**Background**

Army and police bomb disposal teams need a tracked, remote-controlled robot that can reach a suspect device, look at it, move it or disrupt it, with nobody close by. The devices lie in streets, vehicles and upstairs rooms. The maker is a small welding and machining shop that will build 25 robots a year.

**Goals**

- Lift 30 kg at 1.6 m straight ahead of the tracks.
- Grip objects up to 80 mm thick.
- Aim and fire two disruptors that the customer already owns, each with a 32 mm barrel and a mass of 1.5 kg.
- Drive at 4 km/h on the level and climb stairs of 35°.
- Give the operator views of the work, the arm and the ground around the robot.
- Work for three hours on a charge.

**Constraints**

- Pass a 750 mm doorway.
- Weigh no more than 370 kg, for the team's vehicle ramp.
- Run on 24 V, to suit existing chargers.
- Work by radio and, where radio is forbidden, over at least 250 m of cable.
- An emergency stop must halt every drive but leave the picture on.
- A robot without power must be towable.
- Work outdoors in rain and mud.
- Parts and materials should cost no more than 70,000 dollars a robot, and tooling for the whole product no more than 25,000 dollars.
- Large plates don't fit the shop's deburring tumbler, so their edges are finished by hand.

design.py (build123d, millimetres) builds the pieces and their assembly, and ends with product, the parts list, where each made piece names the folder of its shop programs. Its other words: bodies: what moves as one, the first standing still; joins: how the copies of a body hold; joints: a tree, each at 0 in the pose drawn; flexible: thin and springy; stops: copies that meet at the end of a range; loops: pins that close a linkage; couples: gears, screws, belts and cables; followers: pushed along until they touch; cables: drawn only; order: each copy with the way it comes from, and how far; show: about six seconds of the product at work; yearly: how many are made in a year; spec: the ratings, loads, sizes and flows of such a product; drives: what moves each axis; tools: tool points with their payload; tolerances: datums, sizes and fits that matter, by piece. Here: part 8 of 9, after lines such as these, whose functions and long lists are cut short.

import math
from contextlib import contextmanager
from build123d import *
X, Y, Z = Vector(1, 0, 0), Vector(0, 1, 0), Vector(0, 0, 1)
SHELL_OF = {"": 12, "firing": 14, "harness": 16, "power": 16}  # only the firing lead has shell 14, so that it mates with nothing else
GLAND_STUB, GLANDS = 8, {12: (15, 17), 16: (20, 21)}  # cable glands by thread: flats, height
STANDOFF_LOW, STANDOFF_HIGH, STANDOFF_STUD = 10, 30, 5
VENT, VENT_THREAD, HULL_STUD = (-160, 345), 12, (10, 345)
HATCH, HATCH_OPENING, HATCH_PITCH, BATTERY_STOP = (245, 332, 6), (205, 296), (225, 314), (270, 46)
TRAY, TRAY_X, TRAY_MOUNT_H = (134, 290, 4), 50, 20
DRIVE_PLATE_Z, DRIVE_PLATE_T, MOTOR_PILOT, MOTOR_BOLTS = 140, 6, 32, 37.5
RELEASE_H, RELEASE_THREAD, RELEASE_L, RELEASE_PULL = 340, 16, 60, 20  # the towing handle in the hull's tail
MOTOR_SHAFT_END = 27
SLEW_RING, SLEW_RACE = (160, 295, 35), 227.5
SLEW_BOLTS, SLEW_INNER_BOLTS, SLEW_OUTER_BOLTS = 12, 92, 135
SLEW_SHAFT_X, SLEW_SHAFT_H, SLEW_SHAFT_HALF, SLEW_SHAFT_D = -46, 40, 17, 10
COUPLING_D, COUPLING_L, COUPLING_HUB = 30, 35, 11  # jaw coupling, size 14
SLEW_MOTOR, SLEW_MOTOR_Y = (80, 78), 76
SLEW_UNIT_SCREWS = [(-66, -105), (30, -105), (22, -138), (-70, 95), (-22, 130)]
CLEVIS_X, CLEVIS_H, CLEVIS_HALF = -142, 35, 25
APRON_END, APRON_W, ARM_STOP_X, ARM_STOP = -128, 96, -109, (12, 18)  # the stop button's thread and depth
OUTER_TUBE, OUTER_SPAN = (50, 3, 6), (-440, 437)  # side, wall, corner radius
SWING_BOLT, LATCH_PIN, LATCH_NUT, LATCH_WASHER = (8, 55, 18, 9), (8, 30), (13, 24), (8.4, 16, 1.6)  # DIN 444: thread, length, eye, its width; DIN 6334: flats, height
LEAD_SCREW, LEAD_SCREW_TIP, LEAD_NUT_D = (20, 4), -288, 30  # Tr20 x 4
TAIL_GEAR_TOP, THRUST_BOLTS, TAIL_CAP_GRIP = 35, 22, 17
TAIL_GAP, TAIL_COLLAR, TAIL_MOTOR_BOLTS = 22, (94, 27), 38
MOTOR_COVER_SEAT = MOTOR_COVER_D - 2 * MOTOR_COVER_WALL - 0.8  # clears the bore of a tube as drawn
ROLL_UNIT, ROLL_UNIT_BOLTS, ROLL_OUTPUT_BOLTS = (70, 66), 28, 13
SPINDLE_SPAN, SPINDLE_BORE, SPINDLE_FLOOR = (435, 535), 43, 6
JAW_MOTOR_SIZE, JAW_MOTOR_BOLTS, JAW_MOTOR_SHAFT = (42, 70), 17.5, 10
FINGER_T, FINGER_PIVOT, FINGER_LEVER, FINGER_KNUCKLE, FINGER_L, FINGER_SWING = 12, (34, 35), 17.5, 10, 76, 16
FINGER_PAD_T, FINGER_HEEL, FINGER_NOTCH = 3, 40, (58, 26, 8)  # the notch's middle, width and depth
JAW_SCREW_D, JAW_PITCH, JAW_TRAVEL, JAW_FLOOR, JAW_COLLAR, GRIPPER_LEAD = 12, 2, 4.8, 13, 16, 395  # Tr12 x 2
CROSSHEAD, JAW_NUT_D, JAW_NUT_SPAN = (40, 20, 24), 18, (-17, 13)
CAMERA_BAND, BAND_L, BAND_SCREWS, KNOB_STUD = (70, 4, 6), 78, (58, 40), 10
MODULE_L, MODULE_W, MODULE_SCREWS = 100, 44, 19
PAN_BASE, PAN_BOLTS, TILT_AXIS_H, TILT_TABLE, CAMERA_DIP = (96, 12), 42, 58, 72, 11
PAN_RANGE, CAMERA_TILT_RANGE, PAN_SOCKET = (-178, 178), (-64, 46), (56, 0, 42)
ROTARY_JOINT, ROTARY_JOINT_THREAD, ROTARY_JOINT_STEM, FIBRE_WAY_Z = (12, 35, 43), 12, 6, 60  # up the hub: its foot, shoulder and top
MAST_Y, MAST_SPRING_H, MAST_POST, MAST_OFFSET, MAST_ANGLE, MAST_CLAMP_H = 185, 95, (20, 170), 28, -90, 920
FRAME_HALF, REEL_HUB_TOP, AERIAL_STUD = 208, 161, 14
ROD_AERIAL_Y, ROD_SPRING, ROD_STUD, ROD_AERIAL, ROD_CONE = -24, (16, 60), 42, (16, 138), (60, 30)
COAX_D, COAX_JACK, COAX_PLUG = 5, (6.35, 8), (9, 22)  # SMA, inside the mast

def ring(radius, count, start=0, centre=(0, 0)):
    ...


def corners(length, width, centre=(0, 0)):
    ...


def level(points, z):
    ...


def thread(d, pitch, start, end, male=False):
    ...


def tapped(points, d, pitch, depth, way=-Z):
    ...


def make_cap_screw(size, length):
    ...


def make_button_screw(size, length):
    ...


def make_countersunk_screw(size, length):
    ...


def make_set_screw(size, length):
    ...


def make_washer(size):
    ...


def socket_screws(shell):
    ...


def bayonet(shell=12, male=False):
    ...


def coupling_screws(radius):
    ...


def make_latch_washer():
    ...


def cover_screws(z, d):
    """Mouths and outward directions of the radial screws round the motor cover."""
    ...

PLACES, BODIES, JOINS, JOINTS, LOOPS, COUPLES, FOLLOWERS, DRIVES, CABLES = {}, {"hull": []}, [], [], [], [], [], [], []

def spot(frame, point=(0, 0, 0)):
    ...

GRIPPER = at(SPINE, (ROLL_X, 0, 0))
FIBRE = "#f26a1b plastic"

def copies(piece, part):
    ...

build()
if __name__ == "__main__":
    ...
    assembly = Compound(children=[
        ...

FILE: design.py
        *copies("Button screw M4x12", make_button_screw(4, 12)),  # Button screw M4x12
        *copies("Button screw M5x10", make_button_screw(5, 10)),  # Button screw M5x10
        *copies("Button screw M5x12", make_button_screw(5, 12)),  # Button screw M5x12
        *copies("Button screw M5x16", make_button_screw(5, 16)),  # Button screw M5x16
        *copies("Button screw M6x12", make_button_screw(6, 12)),  # Button screw M6x12
        *copies("Button screw M6x20", make_button_screw(6, 20)),  # Button screw M6x20
        *copies("Button screw M6x22", make_button_screw(6, 22)),  # Button screw M6x22
        *copies("Button screw M6x60", make_button_screw(6, 60)),  # Button screw M6x60
        *copies("Button screw M6x65", make_button_screw(6, 65)),  # Button screw M6x65
        *copies("Button screw M8x16", make_button_screw(8, 16)),  # Button screw M8x16
        *copies("Button screw M8x20", make_button_screw(8, 20)),  # Button screw M8x20
        *copies("Button screw M8x25", make_button_screw(8, 25)),  # Button screw M8x25
        *copies("Button screw M8x30", make_button_screw(8, 30)),  # Button screw M8x30
        *copies("Button screw M8x70", make_button_screw(8, 70)),  # Button screw M8x70
        *copies("Cap screw M4x8", make_cap_screw(4, 8)),  # Cap screw M4x8
        *copies("Cap screw M4x10", make_cap_screw(4, 10)),  # Cap screw M4x10
        *copies("Cap screw M4x12", make_cap_screw(4, 12)),  # Cap screw M4x12
        *copies("Cap screw M4x14", make_cap_screw(4, 14)),  # Cap screw M4x14
        *copies("Cap screw M4x20", make_cap_screw(4, 20)),  # Cap screw M4x20
        *copies("Cap screw M4x25", make_cap_screw(4, 25)),  # Cap screw M4x25
        *copies("Cap screw M4x30", make_cap_screw(4, 30)),  # Cap screw M4x30
        *copies("Cap screw M4x35", make_cap_screw(4, 35)),  # Cap screw M4x35
        *copies("Cap screw M4x40", make_cap_screw(4, 40)),  # Cap screw M4x40
        *copies("Cap screw M4x45", make_cap_screw(4, 45)),  # Cap screw M4x45
        *copies("Cap screw M4x70", make_cap_screw(4, 70)),  # Cap screw M4x70
        *copies("Cap screw M5x12", make_cap_screw(5, 12)),  # Cap screw M5x12
        *copies("Cap screw M5x14", make_cap_screw(5, 14)),  # Cap screw M5x14
        *copies("Cap screw M5x20", make_cap_screw(5, 20)),  # Cap screw M5x20
        *copies("Cap screw M5x35", make_cap_screw(5, 35)),  # Cap screw M5x35
        *copies("Cap screw M5x45", make_cap_screw(5, 45)),  # Cap screw M5x45
        *copies("Cap screw M6x10", make_cap_screw(6, 10)),  # Cap screw M6x10
        *copies("Cap screw M6x12", make_cap_screw(6, 12)),  # Cap screw M6x12
        *copies("Cap screw M6x14", make_cap_screw(6, 14)),  # Cap screw M6x14
        *copies("Cap screw M6x16", make_cap_screw(6, 16)),  # Cap screw M6x16
        *copies("Cap screw M6x20", make_cap_screw(6, 20)),  # Cap screw M6x20
        *copies("Cap screw M6x22", make_cap_screw(6, 22)),  # Cap screw M6x22
        *copies("Cap screw M8x16", make_cap_screw(8, 16)),  # Cap screw M8x16
        *copies("Cap screw M8x20", make_cap_screw(8, 20)),  # Cap screw M8x20
        *copies("Cap screw M8x30", make_cap_screw(8, 30)),  # Cap screw M8x30
        *copies("Cap screw M8x35", make_cap_screw(8, 35)),  # Cap screw M8x35
        *copies("Cap screw M8x40", make_cap_screw(8, 40)),  # Cap screw M8x40
        *copies("Cap screw M8x50", make_cap_screw(8, 50)),  # Cap screw M8x50
        *copies("Cap screw M8x200", make_cap_screw(8, 200)),  # Cap screw M8x200
        *copies("Cap screw M10x40", make_cap_screw(10, 40)),  # Cap screw M10x40
        *copies("Cap screw M10x45", make_cap_screw(10, 45)),  # Cap screw M10x45
        *copies("Cap screw M10x110", make_cap_screw(10, 110)),  # Cap screw M10x110
        *copies("Countersunk screw M3x8", make_countersunk_screw(3, 8)),  # Countersunk screw M3x8
        *copies("Countersunk screw M4x8", make_countersunk_screw(4, 8)),  # Countersunk screw M4x8
        *copies("Countersunk screw M4x10", make_countersunk_screw(4, 10)),  # Countersunk screw M4x10
        *copies("Countersunk screw M4x12", make_countersunk_screw(4, 12)),  # Countersunk screw M4x12
        *copies("Countersunk screw M5x12", make_countersunk_screw(5, 12)),  # Countersunk screw M5x12
        *copies("Countersunk screw M5x20", make_countersunk_screw(5, 20)),  # Countersunk screw M5x20
        *copies("Countersunk screw M5x30", make_countersunk_screw(5, 30)),  # Countersunk screw M5x30
        *copies("Countersunk screw M6x16", make_countersunk_screw(6, 16)),  # Countersunk screw M6x16
        *copies("Countersunk screw M6x25", make_countersunk_screw(6, 25)),  # Countersunk screw M6x25
        *copies("Countersunk screw M6x45", make_countersunk_screw(6, 45)),  # Countersunk screw M6x45
        *copies("Countersunk screw M8x25", make_countersunk_screw(8, 25)),  # Countersunk screw M8x25
        *copies("Countersunk screw M8x30", make_countersunk_screw(8, 30)),  # Countersunk screw M8x30
        *copies("Countersunk screw M8x70", make_countersunk_screw(8, 70)),  # Countersunk screw M8x70
        *copies("Countersunk screw M10x25", make_countersunk_screw(10, 25)),  # Countersunk screw M10x25
        *copies("Countersunk screw M10x35", make_countersunk_screw(10, 35)),  # Countersunk screw M10x35
        *copies("Set screw M4x8", make_set_screw(4, 8)),  # Set screw M4x8
        *copies("Set screw M5x6", make_set_screw(5, 6)),  # Set screw M5x6
        *copies("Set screw M5x8", make_set_screw(5, 8)),  # Set screw M5x8
        *copies("Set screw M6x8", make_set_screw(6, 8)),  # Set screw M6x8
        *copies("Set screw M8x12", make_set_screw(8, 12)),  # Set screw M8x12
        *copies("Set screw M8x25", make_set_screw(8, 25)),  # Set screw M8x25
        *copies("Washer M10", make_washer(10)),  # Washer M10
        *copies("Washer M6", make_washer(6)),  # Washer M6
        *copies("Latch washer", make_latch_washer()),  # Latch washer
        *copies("Washer M16", make_washer(16)),  # Washer M16
    ])

ALUMINIUM, SHEET, ACETAL = "aluminium 6061-T6", "aluminium 5052-H32", "acetal (POM)"
STEEL, STRONG_STEEL, CARBON_STEEL, ALLOY_STEEL = "mild steel S235", "structural steel S355", "steel C45", "alloy steel 42CrMo4"
STAINLESS, FREE_STAINLESS, BRONZE = "stainless steel 304", "stainless steel 303", "phosphor bronze"
GREEN, BLACK, GLOSS, ANODISED, SLATE, OLIVE = "#2f4226 paint", "#1d1d1f paint", "#0e0e10 paint", "#222225 anodised", "#3b4050 anodised", "#4b4a36 paint"

TRACTION_MOTOR = "disc-armature gear motor 24 V 750 W, two-speed planetary 8:1 and 24:1 with 24 V change solenoid, 375 and 125 rpm, 17 and 51 N m, spring brake with cable release, tachometer"
BRAKE_RELEASE = "sealed T-handle control with spring return and no latch, for two Bowden cables, M16 x 1.5, stroke 20"
SHIFT_ACTUATOR = "electric linear actuator 24 V 7 A, 7000 N, 7.4 mm/s, stroke 305, load brake, end switches, potentiometer"
SHOULDER_ACTUATOR = "electric linear actuator 24 V 7 A, 7000 N, 7.4 mm/s, stroke 305, load brake, end switches, potentiometer"
ELBOW_ACTUATOR = "electric linear actuator 24 V 7 A, 10000 N, 6 mm/s, stroke 210, load brake, end switches, potentiometer"
GAS_SPRING = "hydro-pneumatic gas spring 25/32 for a remote accumulator, stroke 90, 1200 N at 25 bar, holds 250 bar, M10 rod end, banjo port"
SLEWING_RING = "sealed, bolted crossed roller bearing 160 x 295 x 35, static 173 kN"
SLIP_RING = "capsule slip ring 54 mm, 2 ways 50 A and 16 ways 2 A"
FIBRE_JOINT = "fibre-optic rotary joint, one channel, 17 mm body with M12 x 1.5 stub"
SLEW_WORM_BOX = "worm reducer, 40 mm centres, 50:1, self-locking, 55 N m, 90 N m peak, ten-turn potentiometer"
SLEW_GEARMOTOR = "foot-mounted gear motor 24 V 150 W, 9:1, 333 rpm, 3.9 N m"
TELESCOPE_MOTOR = "planetary gear motor 24 V 150 W, 18:1, 170 rpm, 7.6 N m, geared end switches, ten-turn potentiometer geared down 15:1"
LEAD_SCREW_SET = "lead screw Tr20 x 4, 775 long, machined ends, with bronze nut"
TILT_MOTOR = "worm gear motor 24 V 150 W, 31 mm centres, 100:1, self-locking, 32 rpm, 22 N m, 30 N m peak, hollow output, geared end switches, ten-turn potentiometer geared down 2.5:1"
ROLL_ACTUATOR = "strain wave rotary actuator 24 V 30 W, 8 rpm, 25 N m, 24 V brake, absolute angle sensor 0 to 5 V, 6-way slip ring"
JAW_MOTOR = "planetary gear motor 42 mm, 24 V 60 W, 150:1, 50 rpm, 9.5 N m, ten-turn potentiometer"
JAW_SCREW_SET = "lead screw Tr12 x 2, 63 long, machined collar, with flanged bronze nut"
PAN_TILT = "pan and tilt head 24 V 20 W, two worm gear motors 4 N m, ten-turn potentiometers geared up 8:1"
WINDER_MOTOR = "winder gear motor 24 V 20 W, 130 rpm, 1 N m, slip clutch, tachometer, sealed case"
LEVEL_WIND = "sealed cable traverse 24 V 10 W with driver, RS-485, self-locking screw, stroke 102, 60 N, 15 mm/s, absolute position, ceramic-coated guide trumpet R30"
TOP_LOADED_AERIAL = "UHF rod aerial 16 x 138, M8 socket, with screw-on top-loading cone"

product = {
    "name": "Tracked bomb disposal robot",
    "yearly": 25,
    "pieces": {
        "Key": {"bought": "parallel key DIN 6885 A 8 x 7 x 28", "finish": "steel", "material": "steel", "grams": 11},
        "Socket": {"bought": "circular flange socket, MIL-DTL-38999 series II shell 12, insert 12-35, 22 ways 5 A", "finish": OLIVE, "material": "aluminium", "grams": 18, "threads": bayonet(male=True)},
        "Straight plug": {"bought": "circular plug with straight boot, MIL-DTL-38999 series II shell 12, insert 12-35, 22 ways 5 A", "finish": OLIVE, "material": "aluminium", "grams": 35, "threads": bayonet()},
        "Elbow plug": {"bought": "circular plug with 90 degree boot, MIL-DTL-38999 series II shell 12, insert 12-35, 22 ways 5 A", "finish": OLIVE, "material": "aluminium", "grams": 40, "threads": bayonet()},
        "Dust cap": {"bought": "dust cap with cord for circular socket, shell 12", "finish": OLIVE, "material": "aluminium", "grams": 10, "threads": bayonet()},
        "Line socket": {"bought": "circular wall-mounting socket with sealed backshell, MIL-DTL-38999 series II shell 12, insert 12-35, 22 ways 5 A", "finish": OLIVE, "material": "aluminium", "grams": 34, "threads": bayonet(male=True)},
        "Line plug": {"bought": "circular plug with long backshell and boot, MIL-DTL-38999 series II shell 12, insert 12-35, 22 ways 5 A", "finish": OLIVE, "material": "aluminium", "grams": 55, "threads": bayonet()},
        "Power socket": {"bought": "circular flange socket, MIL-DTL-38999 series II shell 16, key A, insert 16-6, 6 ways 23 A", "finish": OLIVE, "material": "aluminium", "grams": 36, "threads": bayonet(SHELL_OF["power"], male=True)},
        "Power straight plug": {"bought": "circular plug with straight boot, MIL-DTL-38999 series II shell 16, key A, insert 16-6, 6 ways 23 A", "finish": OLIVE, "material": "aluminium", "grams": 53, "threads": bayonet(SHELL_OF["power"])},
        "Harness socket": {"bought": "circular flange socket, MIL-DTL-38999 series II shell 16, key N, insert 16-26, 26 ways 7.5 A", "finish": OLIVE, "material": "aluminium", "grams": 34, "threads": bayonet(SHELL_OF["harness"], male=True)},
        "Harness straight plug": {"bought": "circular plug with straight boot, MIL-DTL-38999 series II shell 16, key N, insert 16-26, 26 ways 7.5 A", "finish": OLIVE, "material": "aluminium", "grams": 51, "threads": bayonet(SHELL_OF["harness"])},
        "Harness elbow plug": {"bought": "circular plug with 90 degree boot, MIL-DTL-38999 series II shell 16, key N, insert 16-26, 26 ways 7.5 A", "finish": OLIVE, "material": "aluminium", "grams": 56, "threads": bayonet(SHELL_OF["harness"])},
        "Firing socket": {"bought": "circular flange socket, MIL-DTL-38999 series II shell 14, key B, insert 14-18, 18 ways 7.5 A", "finish": OLIVE, "material": "aluminium", "grams": 26, "threads": bayonet(SHELL_OF["firing"], male=True)},
        "Firing straight plug": {"bought": "circular plug with straight boot, MIL-DTL-38999 series II shell 14, key B, insert 14-18, 18 ways 7.5 A", "finish": OLIVE, "material": "aluminium", "grams": 43, "threads": bayonet(SHELL_OF["firing"])},
        "Firing elbow plug": {"bought": "circular plug with 90 degree boot, MIL-DTL-38999 series II shell 14, key B, insert 14-18, 18 ways 7.5 A", "finish": OLIVE, "material": "aluminium", "grams": 48, "threads": bayonet(SHELL_OF["firing"])},
        "End washer": {"folder": "end_washer", "material": STAINLESS, "finish": "stainless steel"},
        "Tilt end cap": {"folder": "tilt_end_cap", "material": STAINLESS, "finish": "stainless steel"},
        "Axis driver board": {"folder": "axis_driver_board", "material": "FR4", "finish": "green plastic"},
        "Controller board": {"folder": "controller_board", "material": "FR4", "finish": "green plastic"},
        "Tool board": {"folder": "tool_board", "material": "FR4", "finish": "green plastic"},
        "Hull side": {"folder": "hull_side", "material": SHEET, "finish": GREEN},
        "Belly": {"folder": "belly", "material": SHEET, "finish": GREEN},
        "Bulkhead": {"folder": "bulkhead", "material": ALUMINIUM, "finish": GREEN},
        "Top rail": {"folder": "top_rail", "material": ALUMINIUM, "finish": GREEN},
        "End rail": {"folder": "end_rail", "material": ALUMINIUM, "finish": GREEN},
        "Hatch": {"folder": "hatch", "material": SHEET, "finish": GREEN},
        "Hatch gasket": {"folder": "hatch_gasket", "material": "rubber EPDM", "finish": "black rubber"},
        "Battery stop": {"folder": "battery_stop", "material": SHEET, "finish": GREEN},
        "Drive plate": {"folder": "drive_plate", "material": SHEET, "finish": GREEN},
        "Jack block": {"folder": "jack_block", "material": ALUMINIUM, "finish": GREEN},
        "Anchor boss": {"folder": "anchor_boss", "material": ALUMINIUM, "finish": GREEN},
        "Cross member": {"folder": "cross_member", "material": ALUMINIUM, "finish": GREEN},
        "Floor knee": {"folder": "floor_knee", "material": ALUMINIUM, "finish": GREEN},
        "Deck": {"folder": "deck", "material": ALUMINIUM, "finish": GREEN},
        "Deck gasket": {"folder": "deck_gasket", "material": "rubber EPDM", "finish": "black rubber"},
        "Grab foot": {"folder": "grab_foot", "material": STEEL, "finish": BLACK},
        "Grab arm": {"folder": "grab_arm", "material": STEEL, "finish": BLACK},
        "Grab bar": {"folder": "grab_bar", "material": STEEL, "finish": BLACK},
        "Battery": {"bought": "sealed lead-acid battery 12 V 70 Ah, case L3, 278 x 175 x 190", "finish": "dark grey plastic", "material": "ABS", "grams": 21000},
        "Battery pad": {"folder": "battery_pad", "material": "rubber EPDM", "finish": "black rubber"},
        "Battery mat": {"folder": "battery_mat", "material": "PTFE", "finish": "white plastic"},
        "Battery bar": {"folder": "battery_bar", "material": ALUMINIUM, "finish": "aluminium"},
        "Battery cushion": {"folder": "battery_cushion", "material": "foam", "finish": "black rubber"},
        "Terminal fuse": {"bought": "battery post clamp with terminal fuse 58 V 150 A", "finish": "#c0281e plastic", "material": "PA6", "grams": 70},
        "Vent": {"bought": "membrane vent M12 x 1.5 with flame arrestor and port for a 6 mm hose", "finish": "stainless steel", "material": "stainless steel", "grams": 18, "threads": [thread(VENT_THREAD, 1.5, (0, 0, 0), (0, 0, -10), True)]},
        "Blanking plug": {"bought": "blanking plug M12 x 1.5 with seal", "finish": "stainless steel", "material": "stainless steel", "grams": 9, "threads": [thread(VENT_THREAD, 1.5, (0, 0, 0), (0, 0, -6), True)]},
        "Electronics tray": {"folder": "electronics_tray", "material": SHEET, "finish": "aluminium"},
        "Tray mount": {"bought": "rubber buffer 20 x 20, M6 stud and M6 socket", "finish": "black rubber", "material": "steel and rubber", "grams": 14, "threads": [thread(6, 1, (0, 0, 0), (0, 0, -HATCH[2]), True), *tapped([(0, 0, TRAY_MOUNT_H)], 6, 1, 8)]},
        "Traction motor case": {"bought": TRACTION_MOTOR, "finish": "black paint", "material": "steel", "grams": 10500, "threads": tapped(level(ring(MOTOR_BOLTS, 4, 45), 0), 6, 1, 14)},
        "Traction motor shaft": {"bought": TRACTION_MOTOR, "finish": "steel", "material": "steel", "grams": 160, "threads": tapped([(0, 0, MOTOR_SHAFT_END)], 8, 1.25, 18)},
        "Brake release case": {"bought": BRAKE_RELEASE, "finish": "stainless steel", "material": "stainless steel", "grams": 70, "threads": [thread(RELEASE_THREAD, 1.5, (0, 0, 0), (0, 0, -10), True)]},
        "Brake release handle": {"bought": BRAKE_RELEASE, "finish": "black plastic", "material": "stainless steel", "grams": 50},
        "Motor chain wheel": {"bought": "sprocket 08B-1, 12 teeth, bore 20 with keyway", "finish": "blackened steel", "material": "steel C45", "grams": 130},
        "Shaft chain wheel": {"bought": "sprocket 08B-1, 30 teeth, bore 25 with keyway", "finish": "blackened steel", "material": "steel C45", "grams": 720},
        "Drive chain": {"bought": "roller chain 08B-1, simplex, 44 pitches", "finish": "steel", "material": "steel", "grams": 390},
        "Bearing cartridge": {"folder": "bearing_cartridge", "material": ALUMINIUM, "finish": ANODISED},
        "Shaft seal": {"bought": "rotary shaft seal 30 x 62 x 7, type AS, nbr", "finish": "black rubber", "material": "rubber NBR", "grams": 25},
        "Sprocket shaft": {"folder": "sprocket_shaft", "material": ALLOY_STEEL, "finish": "blackened steel"},
        "Sprocket web": {"folder": "sprocket_web", "material": "aluminium 7075-T6", "finish": ANODISED},
        "Outer sprocket ring": {"folder": "outer_sprocket_ring", "material": ALUMINIUM, "finish": ANODISED},
        "Inner sprocket ring": {"folder": "inner_sprocket_ring", "material": ALUMINIUM, "finish": ANODISED},
        "Drive cover": {"folder": "drive_cover", "material": ALUMINIUM, "finish": ANODISED},
        "Belt stripper": {"folder": "belt_stripper", "material": ALUMINIUM, "finish": ANODISED},
        "Stripper post": {"folder": "stripper_post", "material": ALUMINIUM, "finish": ANODISED},
        "Track belt": {"folder": "track_belt", "material": "rubber NR", "finish": "#3a3836 rubber"},
        "Wheel beam": {"folder": "wheel_beam", "material": ALUMINIUM, "finish": ANODISED},
        "Wheel disc": {"folder": "wheel_disc", "material": ACETAL, "finish": "#2c2d31 plastic"},
        "Wheel axle": {"folder": "wheel_axle", "material": FREE_STAINLESS, "finish": "stainless steel"},
        "Slide rail": {"folder": "slide_rail", "material": ALUMINIUM, "finish": ANODISED},
        "Rail spacer": {"folder": "rail_spacer", "material": ALUMINIUM, "finish": ANODISED},
        "Slide shoe": {"folder": "slide_shoe", "material": "aluminium 7075-T6", "finish": "aluminium"},
        "Shoe liner": {"folder": "shoe_liner", "material": "PTFE", "finish": "white plastic"},
        "Shift lug": {"folder": "shift_lug", "material": ALLOY_STEEL, "finish": BLACK},
        "Shift pin": {"folder": "shift_pin", "material": ALLOY_STEEL, "finish": "zinc steel"},
        "Shift anchor": {"folder": "shift_anchor", "material": ALLOY_STEEL, "finish": "zinc steel"},
        "Idler yoke": {"folder": "idler_yoke", "material": ALUMINIUM, "finish": ANODISED},
        "Idler guide bar": {"folder": "idler_guide_bar", "material": BRONZE, "finish": "bronze"},
        "Idler guide plate": {"folder": "idler_guide_plate", "material": ALUMINIUM, "finish": ANODISED},
        "Guide post": {"folder": "guide_post", "material": FREE_STAINLESS, "finish": "stainless steel"},
        "Tensioner body": {"folder": "tensioner_body", "material": ALUMINIUM, "finish": "#34343e anodised"},
        "Tensioner gland": {"folder": "tensioner_gland", "material": FREE_STAINLESS, "finish": "stainless steel"},
        "Gas spring tube": {"bought": GAS_SPRING, "finish": "black paint", "material": "steel", "grams": 300},
        "Gas spring rod": {"bought": GAS_SPRING, "finish": "chrome", "material": "steel", "grams": 240, "threads": [thread(10, 1.5, (0, 0, 0), (0, 0, 15), True)]},
        "Rod collar": {"folder": "rod_collar", "material": FREE_STAINLESS, "finish": "stainless steel"},
        "Track lock valve": {"bought": "accumulator block: 0.16 l nitrogen accumulator, seat valve 24 V 8 W that is shut without power, 130 bar relief, filling nipple", "finish": "black paint", "material": "steel", "grams": 1200},
        "Track cord ply": {"folder": "track_cord_ply", "material": "fabric", "finish": "yellow fabric"},
        "Rubbing plate": {"folder": "rubbing_plate", "material": ACETAL, "finish": "#c9c6b0 plastic"},
        "Rubbing strip": {"folder": "rubbing_strip", "material": ACETAL, "finish": "#d6d4c2 plastic"},

        "Left deflector": {"folder": "left_deflector", "material": STAINLESS, "finish": "#66625c steel"},
        "Right deflector": {"folder": "right_deflector", "material": STAINLESS, "finish": "#66625c steel"},
        "Ring pedestal": {"folder": "ring_pedestal", "material": ALUMINIUM, "finish": "aluminium"},
        "Slewing ring inner ring": {"bought": SLEWING_RING, "finish": "ground steel", "material": "bearing steel", "grams": 4854, "threads": tapped(level(ring(SLEW_INNER_BOLTS, SLEW_BOLTS), SLEW_RING[2]), 10, 1.5, SLEW_RING[2])},
        "Slewing ring outer ring": {"bought": SLEWING_RING, "finish": "ground steel", "material": "bearing steel", "grams": 6546},
        "Slip ring stator": {"bought": SLIP_RING, "finish": "aluminium", "material": "aluminium", "grams": 260},
        "Slip ring rotor": {"bought": SLIP_RING, "finish": "black plastic", "material": "acetal (POM)", "grams": 90},
        "Slew gear": {"folder": "slew_gear", "material": ALLOY_STEEL, "finish": "blackened steel"},
        "Slew pinion": {"folder": "slew_pinion", "material": ALLOY_STEEL, "finish": "blackened steel"},
        "Circlip": {"bought": "external circlip DIN 471 16 x 1", "finish": "blackened steel", "material": "spring steel", "grams": 1, "flexible": True},
        "Drum floor": {"folder": "drum_floor", "material": ALUMINIUM, "finish": GLOSS},
        "Drum skirt": {"folder": "drum_skirt", "material": SHEET, "finish": GLOSS},
        "Drum rim": {"folder": "drum_rim", "material": ALUMINIUM, "finish": GLOSS},
        "Drum top": {"folder": "drum_top", "material": ALUMINIUM, "finish": GLOSS},
        "Slew reducer case": {"bought": SLEW_WORM_BOX, "finish": BLACK, "material": "aluminium", "grams": 1900, "threads": tapped(level(SLEW_UNIT_SCREWS[:3], 0), 6, 1, 16, Z)},
        "Slew reducer output": {"bought": SLEW_WORM_BOX, "finish": "steel", "material": "steel", "grams": 330},
        "Slew motor case": {"bought": SLEW_GEARMOTOR, "finish": BLACK, "material": "steel", "grams": 1700, "threads": tapped([(x - SLEW_SHAFT_X, -SLEW_SHAFT_H, SLEW_MOTOR_Y - y) for x, y in SLEW_UNIT_SCREWS[3:]], 6, 1, 16, Y)},
        "Slew cross shaft": {"folder": "slew_cross_shaft", "material": FREE_STAINLESS, "finish": "stainless steel"},
        "Slew coupling": {"bought": "flexible jaw coupling size 14, 30 x 35, bores 10, 7.5 N m, 15 N m peak", "finish": "aluminium", "material": "aluminium", "grams": 45, "threads": tapped(coupling_screws(COUPLING_D / 2), 4, 0.7, (COUPLING_D - SLEW_SHAFT_D) / 2, -X)},
        "Left cheek": {"folder": "left_cheek", "material": ALUMINIUM, "finish": ANODISED},
        "Right cheek": {"folder": "right_cheek", "material": ALUMINIUM, "finish": ANODISED},
        "Shoulder shield": {"folder": "shoulder_shield", "material": ALUMINIUM, "finish": ANODISED},
        "Shield spacer": {"folder": "shield_spacer", "material": ALUMINIUM, "finish": ANODISED},
        "Sensor cover": {"folder": "sensor_cover", "material": ALUMINIUM, "finish": ANODISED},
        "Shoulder sensor": {"bought": "magnetic angle sensor 5 V, 12 bit, flanged 16 mm body with circular socket", "finish": BLACK, "material": "stainless steel", "grams": 80, "threads": bayonet(male=True)},
        "Sensor magnet": {"bought": "MAGNET 6x3"},
        "Turret panel": {"folder": "turret_panel", "material": ALUMINIUM, "finish": ANODISED},
        "Turret junction box": {"folder": "turret_junction_box", "material": ALUMINIUM, "finish": ANODISED},
        "Turret box lid": {"folder": "turret_box_lid", "material": ALUMINIUM, "finish": ANODISED},
        "Turret box gasket": {"folder": "turret_box_gasket", "material": "rubber EPDM", "finish": "black rubber"},
        "Actuator clevis": {"folder": "actuator_clevis", "material": ALUMINIUM, "finish": ANODISED},
        "Load pin": {"bought": "load-measuring pin 16 mm, 10 kN, one direction, M10 end, head with foot against turning, 12 V, RS-485", "finish": "stainless steel", "material": "stainless steel", "grams": 160, "threads": [thread(10, 1.5, (0, 0, CLEVIS_HALF + 2), (0, 0, CLEVIS_HALF + 15), True)]},
        "Speaker housing": {"folder": "speaker_housing", "material": ALUMINIUM, "finish": SLATE},
        "Speaker": {"bought": "weatherproof loudspeaker 8 ohm 10 W, 70 mm body with grille", "finish": "#46464a plastic", "material": "ABS", "grams": 190},
        "Arm plate": {"folder": "arm_plate", "material": ALUMINIUM, "finish": BLACK},
        "Arm web": {"folder": "arm_web", "material": ALUMINIUM, "finish": BLACK},
        "Arm front plate": {"folder": "arm_front_plate", "material": ALUMINIUM, "finish": BLACK},
        "Shoulder hub": {"folder": "shoulder_hub", "material": ALUMINIUM, "finish": BLACK},
        "Elbow hub": {"folder": "elbow_hub", "material": ALUMINIUM, "finish": BLACK},
        "Pin boss": {"folder": "pin_boss", "material": ALUMINIUM, "finish": BLACK},
        "Arm cross pin": {"folder": "arm_cross_pin", "material": ALLOY_STEEL, "finish": "zinc steel"},
        "Shoulder pin": {"folder": "shoulder_pin", "material": ALLOY_STEEL, "finish": "zinc steel"},
        "Elbow pin": {"folder": "elbow_pin", "material": ALLOY_STEEL, "finish": "zinc steel"},
        "Arm driver box": {"folder": "arm_driver_box", "material": ALUMINIUM, "finish": ANODISED},
        "Arm driver lid": {"folder": "arm_driver_lid", "material": SHEET, "finish": ANODISED},
        "Arm plug box": {"folder": "arm_plug_box", "material": ALUMINIUM, "finish": ANODISED},
        "Arming lamp": {"bought": "panel lamp 24 V, red LED, M10", "finish": "#d8283a plastic", "material": "PC", "grams": 6, "threads": [thread(10, 1.5, (0, 0, 0), (0, 0, -9), True)]},
        "Arm stop button": {"bought": "sealed latching stop button M12 x 1, 17 mm red head, 1 NC, 24 V 2 A", "finish": "#d8283a plastic", "material": "PA6", "grams": 9, "threads": [thread(ARM_STOP[0], 1, (0, 0, 0), (0, 0, -9), True)]},
        "Arming switch": {"bought": "sealed key switch 24 V 4 A, 26 deep with side tags, in a shell 12 flange housing that takes a dust cap", "finish": OLIVE, "material": "brass", "grams": 55, "threads": bayonet(male=True)},
        "Switch plinth": {"folder": "switch_plinth", "material": ALUMINIUM, "finish": ANODISED},
        "Index plate": {"folder": "index_plate", "material": SHEET, "finish": ANODISED},
        "Cradle bar": {"folder": "cradle_bar", "material": ALUMINIUM, "finish": ANODISED},
        "Tail shaft": {"folder": "tail_shaft", "material": ALLOY_STEEL, "finish": "zinc steel"},
        "Front saddle": {"folder": "front_saddle", "material": ALUMINIUM, "finish": ANODISED},
        "Saddle cap": {"folder": "saddle_cap", "material": ALUMINIUM, "finish": ANODISED},
        "Swing bolt": {"bought": "swing bolt DIN 444 B M8 x 55", "finish": "stainless steel", "material": "stainless steel", "grams": 31, "threads": [thread(8, 1.25, (0, 0, SWING_BOLT[1] - 22), (0, 0, SWING_BOLT[1]), True)]},
        "Latch nut": {"bought": "long hexagon nut DIN 6334 M8", "finish": "blackened steel", "material": "steel", "grams": 19, "threads": [thread(8, 1.25, (0, 0, 0), (0, 0, LATCH_NUT[1]))]},
        "Rear saddle": {"folder": "rear_saddle", "material": ALUMINIUM, "finish": ANODISED},
        "Rear saddle cap": {"folder": "rear_saddle_cap", "material": ALUMINIUM, "finish": ANODISED},
        "Outer boom": {"folder": "outer_boom", "material": STRONG_STEEL, "finish": BLACK},
        "Inner boom": {"folder": "inner_boom", "material": STRONG_STEEL, "finish": BLACK},
        "Wrist coupling": {"folder": "wrist_coupling", "material": STRONG_STEEL, "finish": "steel"},
        "Nose guide": {"folder": "nose_guide", "material": ACETAL, "finish": "black plastic"},
        "Boom slider": {"folder": "boom_slider", "material": ALUMINIUM, "finish": "aluminium"},
        "Slider pad": {"folder": "slider_pad", "material": ACETAL, "finish": "white plastic"},
        "Lead nut": {"bought": LEAD_SCREW_SET, "finish": "bronze", "material": "bronze", "grams": 110, "threads": [thread(LEAD_NUT_D, 1.5, (0, 0, 0), (0, 0, -22), True)]},
        "Lead screw": {"bought": LEAD_SCREW_SET, "finish": "steel", "material": "steel C45", "grams": 1500, "threads": [thread(10, 1.5, (0, 0, TAIL_GEAR_TOP), (0, 0, TAIL_GEAR_TOP + 15), True), *tapped([(0, 0, LEAD_SCREW_TIP - OUTER_SPAN[1])], 8, 1.25, 18, Z)]},
        "Thrust block": {"folder": "thrust_block", "material": ALUMINIUM, "finish": "aluminium"},
        "Tail plate": {"folder": "tail_plate", "material": ALUMINIUM, "finish": ANODISED},
        "Tail cap": {"folder": "tail_cap", "material": ALUMINIUM, "finish": ANODISED},
        "Screw gear": {"folder": "screw_gear", "material": CARBON_STEEL, "finish": "blackened steel"},
        "Motor gear": {"folder": "motor_gear", "material": CARBON_STEEL, "finish": "blackened steel"},
        "Motor pillar": {"folder": "motor_pillar", "material": FREE_STAINLESS, "finish": "stainless steel"},
        "Telescope motor case": {"bought": TELESCOPE_MOTOR, "finish": "aluminium", "material": "aluminium", "grams": 2900, "threads": tapped(level(ring(TAIL_MOTOR_BOLTS, 5, 30), 0), 6, 1, 16) + [t for p, way in cover_screws(-TAIL_COLLAR[1] - 16, MOTOR_COVER_SEAT + 0.1) for t in tapped([p], 5, 0.8, 10, -way)]},
        "Motor cover": {"folder": "motor_cover", "material": ALUMINIUM, "finish": ANODISED},
        "Motor cover end": {"folder": "motor_cover_end", "material": ALUMINIUM, "finish": ANODISED},
        "Cable gland": {"bought": "brass cable gland M12 x 1.5, nickel plated, IP68, closed on 4 mm", "finish": "chrome", "material": "brass", "grams": 16, "threads": [thread(12, 1.5, (0, 0, 0), (0, 0, -GLAND_STUB), True)]},
        "Hose gland": {"bought": "brass cable gland M12 x 1.5, nickel plated, IP68, closed on 5 mm", "finish": "chrome", "material": "brass", "grams": 16, "threads": [thread(12, 1.5, (0, 0, 0), (0, 0, -GLAND_STUB), True)]},
        "Large cable gland": {"bought": "brass cable gland M16 x 1.5, nickel plated, IP68, closed on 8 mm", "finish": "chrome", "material": "brass", "grams": 28, "threads": [thread(16, 1.5, (0, 0, 0), (0, 0, -GLAND_STUB), True)]},
        "Accessory clamp": {"folder": "accessory_clamp", "material": ALUMINIUM, "finish": ANODISED},
        "Clamping lever": {"bought": "adjustable clamping lever M8 x 10, flat handle 110", "finish": "black paint", "material": "zinc", "grams": 95, "threads": [thread(8, 1.25, (0, 0, 0), (0, 0, 10), True)]},
        "Side camera plate": {"folder": "side_camera_plate", "material": ALUMINIUM, "finish": ANODISED},
        "Top camera disc": {"folder": "top_camera_disc", "material": ALUMINIUM, "finish": ANODISED},
        "Top camera case": {"folder": "top_camera_case", "material": ALUMINIUM, "finish": ANODISED},
        "Top camera lid": {"folder": "top_camera_lid", "material": SHEET, "finish": ANODISED},
        "Round window": {"folder": "round_window", "material": "acrylic", "finish": "clear"},
        "Wrist body": {"folder": "wrist_body", "material": ALUMINIUM, "finish": ANODISED},
        "Tilt shaft": {"folder": "tilt_shaft", "material": ALLOY_STEEL, "finish": "blackened steel"},
        "Worm cover": {"folder": "worm_cover", "material": ALUMINIUM, "finish": ANODISED},
        "Tilt motor case": {"bought": TILT_MOTOR, "finish": "#9a9c98 paint", "material": "aluminium", "grams": 1500},
        "Tilt motor output": {"bought": TILT_MOTOR, "finish": "steel", "material": "steel", "grams": 25},
        "Tilt worm": {"folder": "tilt_worm", "material": ALLOY_STEEL, "finish": "ground steel"},
        "Tilt worm wheel": {"folder": "tilt_worm_wheel", "material": "bronze CuAl10", "finish": "bronze"},  # aluminium bronze bar, CuAl10Ni5Fe4
        "Wrist junction box": {"folder": "wrist_junction_box", "material": ALUMINIUM, "finish": ANODISED},
        "Cable seal": {"folder": "cable_seal", "material": "rubber EPDM", "finish": "black rubber"},
        "Cable seal plate": {"folder": "cable_seal_plate", "material": STAINLESS, "finish": "stainless steel"},
        "Tool terminals": {"bought": "spring terminal block, 4 pairs, 10 A", "finish": "#1e1e20 plastic", "material": "PA6", "grams": 60},
        "Head yoke plate": {"folder": "head_yoke_plate", "material": "aluminium 7075-T6", "finish": ANODISED},
        "Head block": {"folder": "head_block", "material": ALUMINIUM, "finish": ANODISED},
        "Head tube": {"folder": "head_tube", "material": ALUMINIUM, "finish": ANODISED},
        "Camera post": {"folder": "camera_post", "material": ALUMINIUM, "finish": ANODISED},
        "Camera disc": {"folder": "camera_disc", "material": ALUMINIUM, "finish": ANODISED},
        "Socket bracket": {"folder": "socket_bracket", "material": ALUMINIUM, "finish": ANODISED},
        "Tool block": {"folder": "tool_block", "material": ALUMINIUM, "finish": ANODISED},
        "Tool clamp cap": {"folder": "tool_clamp_cap", "material": ALUMINIUM, "finish": ANODISED},
        "Tool barrel": {"bought": "water-jet disruptor, 32 mm barrel, outside only", "finish": "stainless steel", "material": "stainless steel", "grams": 1450},
        "Tool stand off": {"folder": "tool_stand_off", "material": "PA12", "finish": "white plastic"},
        "Gripper rail": {"folder": "gripper_rail", "material": ALUMINIUM, "finish": ANODISED},
        "Gripper carrier": {"folder": "gripper_carrier", "material": ALUMINIUM, "finish": ANODISED},
        "Crush sleeve": {"folder": "crush_sleeve", "material": STAINLESS, "finish": "stainless steel"},
        "Grommet": {"bought": "push-in rubber grommet for a 20 hole in 3 mm sheet, bore 15", "finish": "black rubber", "material": "rubber EPDM", "grams": 2},
        "Carrier plug": {"bought": "ribbed tube plug 50 x 50", "finish": "black plastic", "material": "HDPE", "grams": 12},
        "Gripper housing": {"folder": "gripper_housing", "material": ALUMINIUM, "finish": ANODISED},
        "Gripper rear cap": {"folder": "gripper_rear_cap", "material": ALUMINIUM, "finish": ANODISED},
        "Gripper front cap": {"folder": "gripper_front_cap", "material": ALUMINIUM, "finish": ANODISED},
        "Roll actuator case": {"bought": ROLL_ACTUATOR, "finish": "aluminium", "material": "aluminium", "grams": 850, "threads": tapped(level(ring(ROLL_UNIT_BOLTS, 4), 0), 5, 0.8, 12, Z)},
        "Roll actuator output": {"bought": ROLL_ACTUATOR, "finish": "steel", "material": "steel", "grams": 250, "threads": tapped(level(ring(ROLL_OUTPUT_BOLTS, 4), 0), 5, 0.8, 10)},
        "Gripper spindle": {"folder": "gripper_spindle", "material": ALUMINIUM, "finish": ANODISED},
        "Jaw motor case": {"bought": JAW_MOTOR, "finish": "steel", "material": "steel", "grams": 480, "threads": tapped([(s * JAW_MOTOR_BOLTS, 0, 0) for s in (-1, 1)], 4, 0.7, 12)},
        "Jaw screw": {"bought": JAW_SCREW_SET, "finish": "steel", "material": "steel C45", "grams": 85},
        "Jaw nut": {"bought": JAW_SCREW_SET, "finish": "bronze", "material": "bronze", "grams": 47, "threads": [thread(JAW_NUT_D, 1, (0, 0, CROSSHEAD[1] / 2), (0, 0, JAW_NUT_SPAN[0]), True)]},
        "Jaw head": {"folder": "jaw_head", "material": "aluminium 7075-T6", "finish": ANODISED},
        "Palm plate": {"folder": "palm_plate", "material": STAINLESS, "finish": "stainless steel"},
        "Jaw crosshead": {"folder": "jaw_crosshead", "material": ALLOY_STEEL, "finish": "blackened steel"},
        "Finger": {"folder": "finger", "material": ALLOY_STEEL, "finish": "blackened steel"},
        "Finger pad": {"folder": "finger_pad", "material": "rubber NR", "finish": "black rubber"},
        "Camera body": {"folder": "camera_body", "material": ALUMINIUM, "finish": ANODISED},
        "Rear camera body": {"folder": "rear_camera_body", "material": ALUMINIUM, "finish": ANODISED},
        "Camera band": {"folder": "camera_band", "material": ALUMINIUM, "finish": SLATE},
        "Camera knob": {"bought": "clamping knob 36, M6 x 10 stud", "finish": "black plastic", "material": "PA6", "grams": 18, "threads": [thread(6, 1, (0, 0, 0), (0, 0, KNOB_STUD), True)]},
        "Camera back": {"folder": "camera_back", "material": ALUMINIUM, "finish": ANODISED},
        "Head camera back": {"folder": "head_camera_back", "material": ALUMINIUM, "finish": ANODISED},
        "Camera module": {"bought": "colour zoom camera block 12 V 4 W, 44 x 44 x 100", "finish": "black plastic", "material": "ABS", "grams": 230, "threads": tapped([(s * MODULE_SCREWS, 0, 0) for s in (-1, 1)], 3, 0.5, 8, Z)},
        "Camera window": {"folder": "camera_window", "material": "acrylic", "finish": "clear"},
        "Pan tilt base": {"bought": PAN_TILT, "finish": "black paint", "material": "aluminium", "grams": 350, "threads": tapped(level(ring(PAN_BOLTS, 4), 0), 5, 0.8, 10, Z)},
        "Pan tilt body": {"bought": PAN_TILT, "finish": "#d9d9dc paint", "material": "aluminium", "grams": 1300, "threads": tapped([Vector(PAN_SOCKET) + Vector(0, *p) for p in socket_screws(12)], 3, 0.5, 8, -X)},
        "Pan tilt cradle": {"bought": PAN_TILT, "finish": "#e4e4e6 paint", "material": "aluminium", "grams": 300, "threads": tapped([(x, TILT_TABLE, z) for x, z in corners(*BAND_SCREWS)], 4, 0.7, 6, -Y)},
        "Platform bearer": {"folder": "platform_bearer", "material": STRONG_STEEL, "finish": BLACK},
        "Platform gasket": {"folder": "platform_gasket", "material": "foam", "finish": "black rubber"},
        "Platform": {"folder": "platform", "material": ALUMINIUM, "finish": GREEN},
        "Platform pad": {"folder": "platform_pad", "material": ALUMINIUM, "finish": GREEN},
        "Fibre feed through": {"bought": "sealed fibre-optic bulkhead coupler, one channel, 42 mm square flange, with plug and boot", "finish": "#8f8868 passivated", "material": "aluminium", "grams": 35},
        "Stop button": {"bought": "emergency stop button M22, 30 mm head, twist release, 2 NC", "finish": "#c0281e plastic", "material": "PA6", "grams": 45, "threads": [thread(22, 1.5, (0, 0, 0), (0, 0, -12), True)]},
        "Isolator": {"bought": "sealed battery isolator switch 24 V 150 A, 58 mm flange, two M8 studs", "finish": "black plastic", "material": "PA6", "grams": 220},
        "Camera pedestal": {"folder": "camera_pedestal", "material": ALUMINIUM, "finish": ANODISED},
        "Pedestal lid": {"folder": "pedestal_lid", "material": SHEET, "finish": ANODISED},
        "Pedestal plate": {"folder": "pedestal_plate", "material": SHEET, "finish": ANODISED},
        "Radio": {"bought": "command receiver and video transmitter module 24 V 15 W", "finish": "aluminium", "material": "aluminium", "grams": 420},
        "Bridge": {"folder": "bridge", "material": ALUMINIUM, "finish": ANODISED},
        "Reel hub": {"folder": "reel_hub", "material": ALUMINIUM, "finish": "aluminium"},
        "Fairlead": {"folder": "fairlead", "material": ALUMINIUM, "finish": ANODISED},
        "Fairlead block": {"folder": "fairlead_block", "material": ALUMINIUM, "finish": ANODISED},
        "Leader cleat": {"bought": "stainless horn cleat, 58 mm base", "finish": "stainless steel", "material": "stainless steel", "grams": 25},
        "Level wind column": {"bought": LEVEL_WIND, "finish": BLACK, "material": "aluminium", "grams": 420},
        "Level wind guide": {"bought": LEVEL_WIND, "finish": ANODISED, "material": "aluminium", "grams": 150},
        "Reel spindle": {"folder": "reel_spindle", "material": FREE_STAINLESS, "finish": "stainless steel"},
        "Reel flange": {"folder": "reel_flange", "material": SHEET, "finish": ANODISED},
        "Fibre coil": {"bought": "tactical optical fibre cable 3 mm, 300 m", "finish": FIBRE, "material": "TPU", "grams": 2400},
        "Rotary joint rotor": {"bought": FIBRE_JOINT, "finish": "stainless steel", "material": "stainless steel", "grams": 35, "threads": [thread(ROTARY_JOINT_THREAD, 1.5, (0, 0, ROTARY_JOINT[1]), (0, 0, ROTARY_JOINT[2]), True)]},
        "Rotary joint stem": {"bought": FIBRE_JOINT, "finish": "stainless steel", "material": "stainless steel", "grams": 9},
        "Winder case": {"bought": WINDER_MOTOR, "finish": BLACK, "material": "aluminium", "grams": 1500},
        "Fibre converter": {"bought": "fibre-optic command and video converter 12 V 8 W, sealed case", "finish": BLACK, "material": "aluminium", "grams": 2300},
        "Frame foot": {"folder": "frame_foot", "material": STEEL, "finish": BLACK},
        "Frame post": {"folder": "frame_post", "material": STEEL, "finish": BLACK},
        "Frame top": {"folder": "frame_top", "material": STEEL, "finish": BLACK},
        "Frame plug": {"bought": "ribbed tube plug 50 x 30", "finish": "black plastic", "material": "HDPE", "grams": 8},
        "Whip aerial": {"bought": "UHF whip aerial 330 mm, M8 stud", "finish": "#303032 plastic", "material": "steel", "grams": 120, "threads": [thread(8, 1.25, (0, 0, 0), (0, 0, -AERIAL_STUD), True)]},
        "Rod aerial spring": {"bought": "insulated aerial spring base 16 x 60 with side feed, M8 studs", "finish": "stainless steel", "material": "stainless steel", "grams": 90, "threads": [thread(8, 1.25, (0, 0, -20), (0, 0, -ROD_STUD), True), thread(8, 1.25, (0, 0, ROD_SPRING[1]), (0, 0, ROD_SPRING[1] + 12), True)]},
        "Rod aerial": {"bought": TOP_LOADED_AERIAL, "finish": "#6c6c70 paint", "material": "aluminium", "grams": 60, "threads": [*tapped([(0, 0, 0)], 8, 1.25, 14, Z), thread(8, 1.25, (0, 0, ROD_AERIAL[1]), (0, 0, ROD_AERIAL[1] + 12), True)]},
        "Rod aerial cone": {"bought": TOP_LOADED_AERIAL, "finish": BLACK, "material": "aluminium", "grams": 55, "threads": tapped([(0, 0, 0)], 8, 1.25, 14, Z)},
        "Mast spring mount": {"bought": "aerial spring mount 30 x 95, M8 stud below and M10 stud above", "finish": "stainless steel", "material": "stainless steel", "grams": 260, "threads": [thread(8, 1.25, (0, 0, 0), (0, 0, -AERIAL_STUD), True), thread(10, 1.5, (0, 0, MAST_SPRING_H), (0, 0, MAST_SPRING_H + 15), True)]},
        "Mast post": {"folder": "mast_post", "material": ALUMINIUM, "finish": ANODISED},
        "Mast clamp": {"folder": "mast_clamp", "material": ALUMINIUM, "finish": ANODISED},
        "Mast tube": {"folder": "mast_tube", "material": ALUMINIUM, "finish": "#4f6b4c paint"},
        "Video aerial": {"bought": "omnidirectional video aerial, radome 100 x 108, SMA jack in its socket for an 18 mm mast", "finish": "#cfcec6 plastic", "material": "ABS", "grams": 420, "threads": [thread(COAX_JACK[0], 0.7, (0, 0, 0), (0, 0, -COAX_JACK[1]), True)]},
        "Coax plug": {"bought": "SMA crimp plug for 5 mm coaxial cable, 50 ohm", "finish": "brass", "material": "brass", "grams": 5, "threads": [thread(COAX_JACK[0], 0.7, (0, 0, -2), (0, 0, -COAX_JACK[1]))]},
        "Mast bung": {"bought": "slit rubber cable grommet for a 14 bore, grips 5 mm", "finish": "black rubber", "material": "rubber EPDM", "grams": 3},
        "Wheel bearing inner ring": {"bought": "ball bearing 6004-2RS 20 x 42 x 12", "finish": "ground steel", "material": "bearing steel", "grams": 22},
        "Wheel bearing outer ring": {"bought": "ball bearing 6004-2RS 20 x 42 x 12", "finish": "ground steel", "material": "bearing steel", "grams": 47},
        "Sprocket bearing inner ring": {"bought": "ball bearing 6206-2RS 30 x 62 x 16", "finish": "ground steel", "material": "bearing steel", "grams": 65},
        "Sprocket bearing outer ring": {"bought": "ball bearing 6206-2RS 30 x 62 x 16", "finish": "ground steel", "material": "bearing steel", "grams": 135},
        "Thrust bearing inner ring": {"bought": "angular contact ball bearing 7201 B-2RS 12 x 32 x 10", "finish": "ground steel", "material": "bearing steel", "grams": 12},
        "Thrust bearing outer ring": {"bought": "angular contact ball bearing 7201 B-2RS 12 x 32 x 10", "finish": "ground steel", "material": "bearing steel", "grams": 25},
        "Worm bearing inner ring": {"bought": "tapered roller bearing 30202 15 x 35 x 11.75, static 14 kN", "finish": "ground steel", "material": "bearing steel", "grams": 15},
        "Worm bearing outer ring": {"bought": "tapered roller bearing 30202 15 x 35 x 11.75, static 14 kN", "finish": "ground steel", "material": "bearing steel", "grams": 40},
        "Spindle bearing inner ring": {"bought": "ball bearing 6810-2RS 50 x 65 x 7", "finish": "ground steel", "material": "bearing steel", "grams": 20},
        "Spindle bearing outer ring": {"bought": "ball bearing 6810-2RS 50 x 65 x 7", "finish": "ground steel", "material": "bearing steel", "grams": 32},
        "Shoulder bush": {"bought": "flanged sintered bush 30 x 38 x 20, flange 46 x 4", "finish": "bronze", "material": "sintered bronze", "grams": 72},
        "Pivot bush": {"bought": "flanged sintered bush 25 x 32 x 16, flange 39 x 3.5", "finish": "bronze", "material": "sintered bronze", "grams": 43},
        "Elbow bush": {"bought": "flanged cast bronze bush with graphite plugs 25 x 32 x 32, flange 39 x 3.5, 50 MPa", "finish": "bronze", "material": "bronze", "grams": 92},
        "Reel bush": {"bought": "flanged sintered bush 16 x 22 x 16, flange 28 x 3", "finish": "bronze", "material": "sintered bronze", "grams": 24},
        "Shift actuator case": {"bought": SHIFT_ACTUATOR, "finish": GLOSS, "material": "aluminium and steel", "grams": 6000},
        "Shift actuator rod": {"bought": SHIFT_ACTUATOR, "finish": "chrome", "material": "stainless steel", "grams": 1300},
        "Shoulder actuator case": {"bought": SHOULDER_ACTUATOR, "finish": GLOSS, "material": "aluminium and steel", "grams": 5600},
        "Shoulder actuator rod": {"bought": SHOULDER_ACTUATOR, "finish": "chrome", "material": "stainless steel", "grams": 1300},
        "Elbow actuator case": {"bought": ELBOW_ACTUATOR, "finish": GLOSS, "material": "aluminium and steel", "grams": 5400},
        "Elbow actuator rod": {"bought": ELBOW_ACTUATOR, "finish": "chrome", "material": "stainless steel", "grams": 900},
        "Traction driver": {"bought": "dual dc motor driver 24 V, 2 x 60 A, 120 A peak, with brake and gear-change outputs", "finish": "black plastic", "material": "aluminium", "grams": 650},
        "Contactor": {"bought": "contactor 12 V coil, 150 A", "finish": "black plastic", "material": "PA6", "grams": 330},
        "Fuse block": {"bought": "fuse block 32 V with 125 A main fuse and branch fuses of 15, 7.5 and 2 A", "finish": "black plastic", "material": "PA6", "grams": 110},
        "Drive fuses": {"bought": "fuse block 32 V with branch fuses of 40, 20, 5 and 3 A", "finish": "black plastic", "material": "PA6", "grams": 90},
        "Converter": {"bought": "dc converter 24 V to 12 V, 100 W", "finish": "black plastic", "material": "aluminium", "grams": 140},
        "Standoff M3x10": {"bought": "hexagon standoff M3 x 10, male and female", "finish": "brass", "material": "brass", "grams": 2, "threads": [thread(3, 0.5, (0, 0, 0), (0, 0, -STANDOFF_STUD), True), *tapped([(0, 0, STANDOFF_LOW)], 3, 0.5, 7)]},
        "Standoff M3x30": {"bought": "hexagon standoff M3 x 30, male and female", "finish": "brass", "material": "brass", "grams": 6, "threads": [thread(3, 0.5, (0, 0, 0), (0, 0, -STANDOFF_STUD), True), *tapped([(0, 0, STANDOFF_HIGH)], 3, 0.5, 7)]},
        "Washer M8": {"bought": "large washer ISO 7093 M8", "finish": "#8f8868 passivated", "material": "zinc steel", "grams": 6},
        "Slew reducer input": {"bought": SLEW_WORM_BOX, "finish": "steel", "material": "steel", "grams": 60},
        "Slew motor shaft": {"bought": SLEW_GEARMOTOR, "finish": "steel", "material": "steel", "grams": 45},
        "Telescope motor shaft": {"bought": TELESCOPE_MOTOR, "finish": "steel", "material": "steel", "grams": 75},
        "Jaw motor shaft": {"bought": JAW_MOTOR, "finish": "steel", "material": "steel", "grams": 9},
        "Jaw bearing cage": {"bought": "needle roller thrust bearing AXK 1226 with two washers, 12 x 26 x 4", "finish": "ground steel", "material": "bearing steel", "grams": 4},
        "Jaw bearing washer": {"bought": "needle roller thrust bearing AXK 1226 with two washers, 12 x 26 x 4", "finish": "ground steel", "material": "bearing steel", "grams": 2},
        "Jaw thrust washer": {"bought": "plain bronze thrust washer 12 x 24 x 1.5", "finish": "bronze", "material": "bronze", "grams": 4},
        "Winder shaft": {"bought": WINDER_MOTOR, "finish": "steel", "material": "steel", "grams": 40},
        "Sprocket pin": {"bought": "ISO2338 6x30"},
        "Lug dowel": {"bought": "ISO2338 10x30"},
        "Finger pin": {"bought": "ISO2338 8x40"},
        "Latch pin": {"bought": "ISO2338 8x30"},
        "Drum dowel": {"bought": "ISO2338 8x20"},
        "Tool dowel": {"bought": "ISO2338 12x60"},
        "Lock nut M8": {"bought": "ISO7040 M8", "finish": "stainless steel"},
        "Lock nut M10": {"bought": "ISO7040 M10", "finish": "stainless steel"},
        "Lock nut M16": {"bought": "ISO7040 M16", "finish": "stainless steel"},
        "Button screw M3x6": {"bought": "ISO7380 M3x6", "finish": "stainless steel"},
        "Button screw M3x8": {"bought": "ISO7380 M3x8", "finish": "stainless steel"},
        "Button screw M3x12": {"bought": "ISO7380 M3x12", "finish": "stainless steel"},
        "Button screw M3x16": {"bought": "ISO7380 M3x16", "finish": "stainless steel"},
        "Button screw M3x20": {"bought": "ISO7380 M3x20", "finish": "stainless steel"},
        "Button screw M4x8": {"bought": "ISO7380 M4x8", "finish": "stainless steel"},
        "Button screw M4x10": {"bought": "ISO7380 M4x10", "finish": "stainless steel"},
        "Button screw M4x12": {"bought": "ISO7380 M4x12", "finish": "stainless steel"},
        "Button screw M5x10": {"bought": "ISO7380 M5x10", "finish": "stainless steel"},
        "Button screw M5x12": {"bought": "ISO7380 M5x12", "finish": "stainless steel"},
        "Button screw M5x16": {"bought": "ISO7380 M5x16", "finish": "stainless steel"},
        "Button screw M6x12": {"bought": "ISO7380 M6x12", "finish": "stainless steel"},
        "Button screw M6x20": {"bought": "ISO7380 M6x20", "finish": "stainless steel"},
        "Button screw M6x22": {"bought": "ISO7380 M6x22", "finish": "stainless steel"},
        "Button screw M6x60": {"bought": "ISO7380 M6x60", "finish": "stainless steel"},
        "Button screw M6x65": {"bought": "ISO7380 M6x65", "finish": "stainless steel"},
        "Button screw M8x16": {"bought": "ISO7380 M8x16", "finish": "stainless steel"},
        "Button screw M8x20": {"bought": "ISO7380 M8x20", "finish": "stainless steel"},
        "Button screw M8x25": {"bought": "ISO7380 M8x25", "finish": "stainless steel"},
        "Button screw M8x30": {"bought": "ISO7380 M8x30", "finish": "stainless steel"},
        "Button screw M8x70": {"bought": "ISO7380 M8x70", "finish": "stainless steel"},
        "Cap screw M4x8": {"bought": "ISO4762 M4x8", "finish": "stainless steel"},
        "Cap screw M4x10": {"bought": "ISO4762 M4x10", "finish": "stainless steel"},
        "Cap screw M4x12": {"bought": "ISO4762 M4x12", "finish": "stainless steel"},
        "Cap screw M4x14": {"bought": "ISO4762 M4x14", "finish": "stainless steel"},
        "Cap screw M4x20": {"bought": "ISO4762 M4x20", "finish": "stainless steel"},
        "Cap screw M4x25": {"bought": "ISO4762 M4x25", "finish": "stainless steel"},
        "Cap screw M4x30": {"bought": "ISO4762 M4x30", "finish": "stainless steel"},
        "Cap screw M4x35": {"bought": "ISO4762 M4x35", "finish": "stainless steel"},
        "Cap screw M4x40": {"bought": "ISO4762 M4x40", "finish": "stainless steel"},
        "Cap screw M4x45": {"bought": "ISO4762 M4x45", "finish": "stainless steel"},
        "Cap screw M4x70": {"bought": "ISO4762 M4x70", "finish": "stainless steel"},
        "Cap screw M5x12": {"bought": "ISO4762 M5x12", "finish": "stainless steel"},
        "Cap screw M5x14": {"bought": "ISO4762 M5x14", "finish": "stainless steel"},
        "Cap screw M5x20": {"bought": "ISO4762 M5x20", "finish": "stainless steel"},
        "Cap screw M5x35": {"bought": "ISO4762 M5x35", "finish": "stainless steel"},
        "Cap screw M5x45": {"bought": "ISO4762 M5x45", "finish": "stainless steel"},
        "Cap screw M6x10": {"bought": "ISO4762 M6x10", "finish": "stainless steel"},
        "Cap screw M6x12": {"bought": "ISO4762 M6x12", "finish": "stainless steel"},
        "Cap screw M6x14": {"bought": "ISO4762 M6x14", "finish": "stainless steel"},
        "Cap screw M6x16": {"bought": "ISO4762 M6x16", "finish": "stainless steel"},
        "Cap screw M6x20": {"bought": "ISO4762 M6x20", "finish": "stainless steel"},
        "Cap screw M6x22": {"bought": "ISO4762 M6x22", "finish": "stainless steel"},
        "Cap screw M8x16": {"bought": "ISO4762 M8x16", "finish": "stainless steel"},
        "Cap screw M8x20": {"bought": "ISO4762 M8x20", "finish": "stainless steel"},
        "Cap screw M8x30": {"bought": "ISO4762 M8x30", "finish": "stainless steel"},
        "Cap screw M8x35": {"bought": "ISO4762 M8x35", "finish": "stainless steel"},
        "Cap screw M8x40": {"bought": "ISO4762 M8x40", "finish": "stainless steel"},
        "Cap screw M8x50": {"bought": "ISO4762 M8x50", "finish": "stainless steel"},
        "Cap screw M8x200": {"bought": "ISO4762 M8x200", "finish": "stainless steel"},
        "Cap screw M10x40": {"bought": "ISO4762 M10x40", "finish": "stainless steel"},
        "Cap screw M10x45": {"bought": "ISO4762 M10x45", "finish": "stainless steel"},
        "Cap screw M10x110": {"bought": "ISO4762 M10x110", "finish": "stainless steel"},
        "Countersunk screw M3x8": {"bought": "ISO10642 M3x8", "finish": "stainless steel"},
        "Countersunk screw M4x8": {"bought": "ISO10642 M4x8", "finish": "stainless steel"},
        "Countersunk screw M4x10": {"bought": "ISO10642 M4x10", "finish": "stainless steel"},
        "Countersunk screw M4x12": {"bought": "ISO10642 M4x12", "finish": "stainless steel"},
        "Countersunk screw M5x12": {"bought": "ISO10642 M5x12", "finish": "stainless steel"},
        "Countersunk screw M5x20": {"bought": "ISO10642 M5x20", "finish": "stainless steel"},
        "Countersunk screw M5x30": {"bought": "ISO10642 M5x30", "finish": "stainless steel"},
        "Countersunk screw M6x16": {"bought": "ISO10642 M6x16", "finish": "stainless steel"},
        "Countersunk screw M6x25": {"bought": "ISO10642 M6x25", "finish": "stainless steel"},
        "Countersunk screw M6x45": {"bought": "ISO10642 M6x45", "finish": "stainless steel"},
        "Countersunk screw M8x25": {"bought": "ISO10642 M8x25", "finish": "stainless steel"},
        "Countersunk screw M8x30": {"bought": "ISO10642 M8x30", "finish": "stainless steel"},
        "Countersunk screw M8x70": {"bought": "ISO10642 M8x70", "finish": "stainless steel"},
        "Countersunk screw M10x25": {"bought": "ISO10642 M10x25", "finish": "stainless steel"},
        "Countersunk screw M10x35": {"bought": "ISO10642 M10x35", "finish": "stainless steel"},

        "Set screw M4x8": {"bought": "ISO4026 M4x8", "finish": "stainless steel"},
        "Set screw M5x6": {"bought": "ISO4026 M5x6", "finish": "stainless steel"},
        "Set screw M5x8": {"bought": "ISO4026 M5x8", "finish": "stainless steel"},
        "Set screw M6x8": {"bought": "ISO4026 M6x8", "finish": "stainless steel"},
        "Set screw M8x12": {"bought": "ISO4026 M8x12", "finish": "stainless steel"},
        "Set screw M8x25": {"bought": "ISO4026 M8x25", "finish": "stainless steel"},
        "Washer M10": {"bought": "ISO7089 M10", "finish": "stainless steel"},
        "Washer M6": {"bought": "ISO7089 M6", "finish": "stainless steel"},
        "Latch washer": {"bought": "ISO7089 M8", "finish": "stainless steel"},
        "Washer M16": {"bought": "ISO7089 M16", "finish": "stainless steel"},
    },
    "bodies": BODIES,
    "joins": JOINS,
    "joints": JOINTS,
    "stops": [{"joint": "jaws", "at": JAW_TRAVEL, "between": ["Jaw nut-1", "Palm plate-1"]}],
    "loops": LOOPS,
    "couples": COUPLES,
    "followers": FOLLOWERS,
    "drives": DRIVES,
    # Dowel holes are reamed through both pieces once they are bolted up
    "tolerances": {"together": [["Shift lug", "Wheel beam"], ["Sprocket web", "Outer sprocket ring"], ["Sprocket web", "Inner sprocket ring"], ["Outer sprocket ring", "Inner sprocket ring"]]},
    # Load chart: 30 kg at any reach within 35 degrees of straight ahead, and to 1,500 all round; 8 kg at full reach over the side or rear. It tips at 1,900, or with 15 kg.
    # The controller works out the reach from the arm's potentiometers and the load from the load pin, and keeps the 1,500 unless it measures 8 kg or less.
    # It keeps the elbow at -8 degrees or below while the telescope is out by more than 100.
    # It centres the hull shift within 20 of its drawn place before the arm reaches out with the heavy load, and keeps a rear camera that looks inward within 29 degrees of level, clear of the winder.
    "tools": [{"on": "Jaw head-1", "at": spot(GRIPPER, (0, 0, SPINDLE_SPAN[1] + FINGER_PIVOT[1] + FINGER_NOTCH[0])), "payload_kg": 30}],
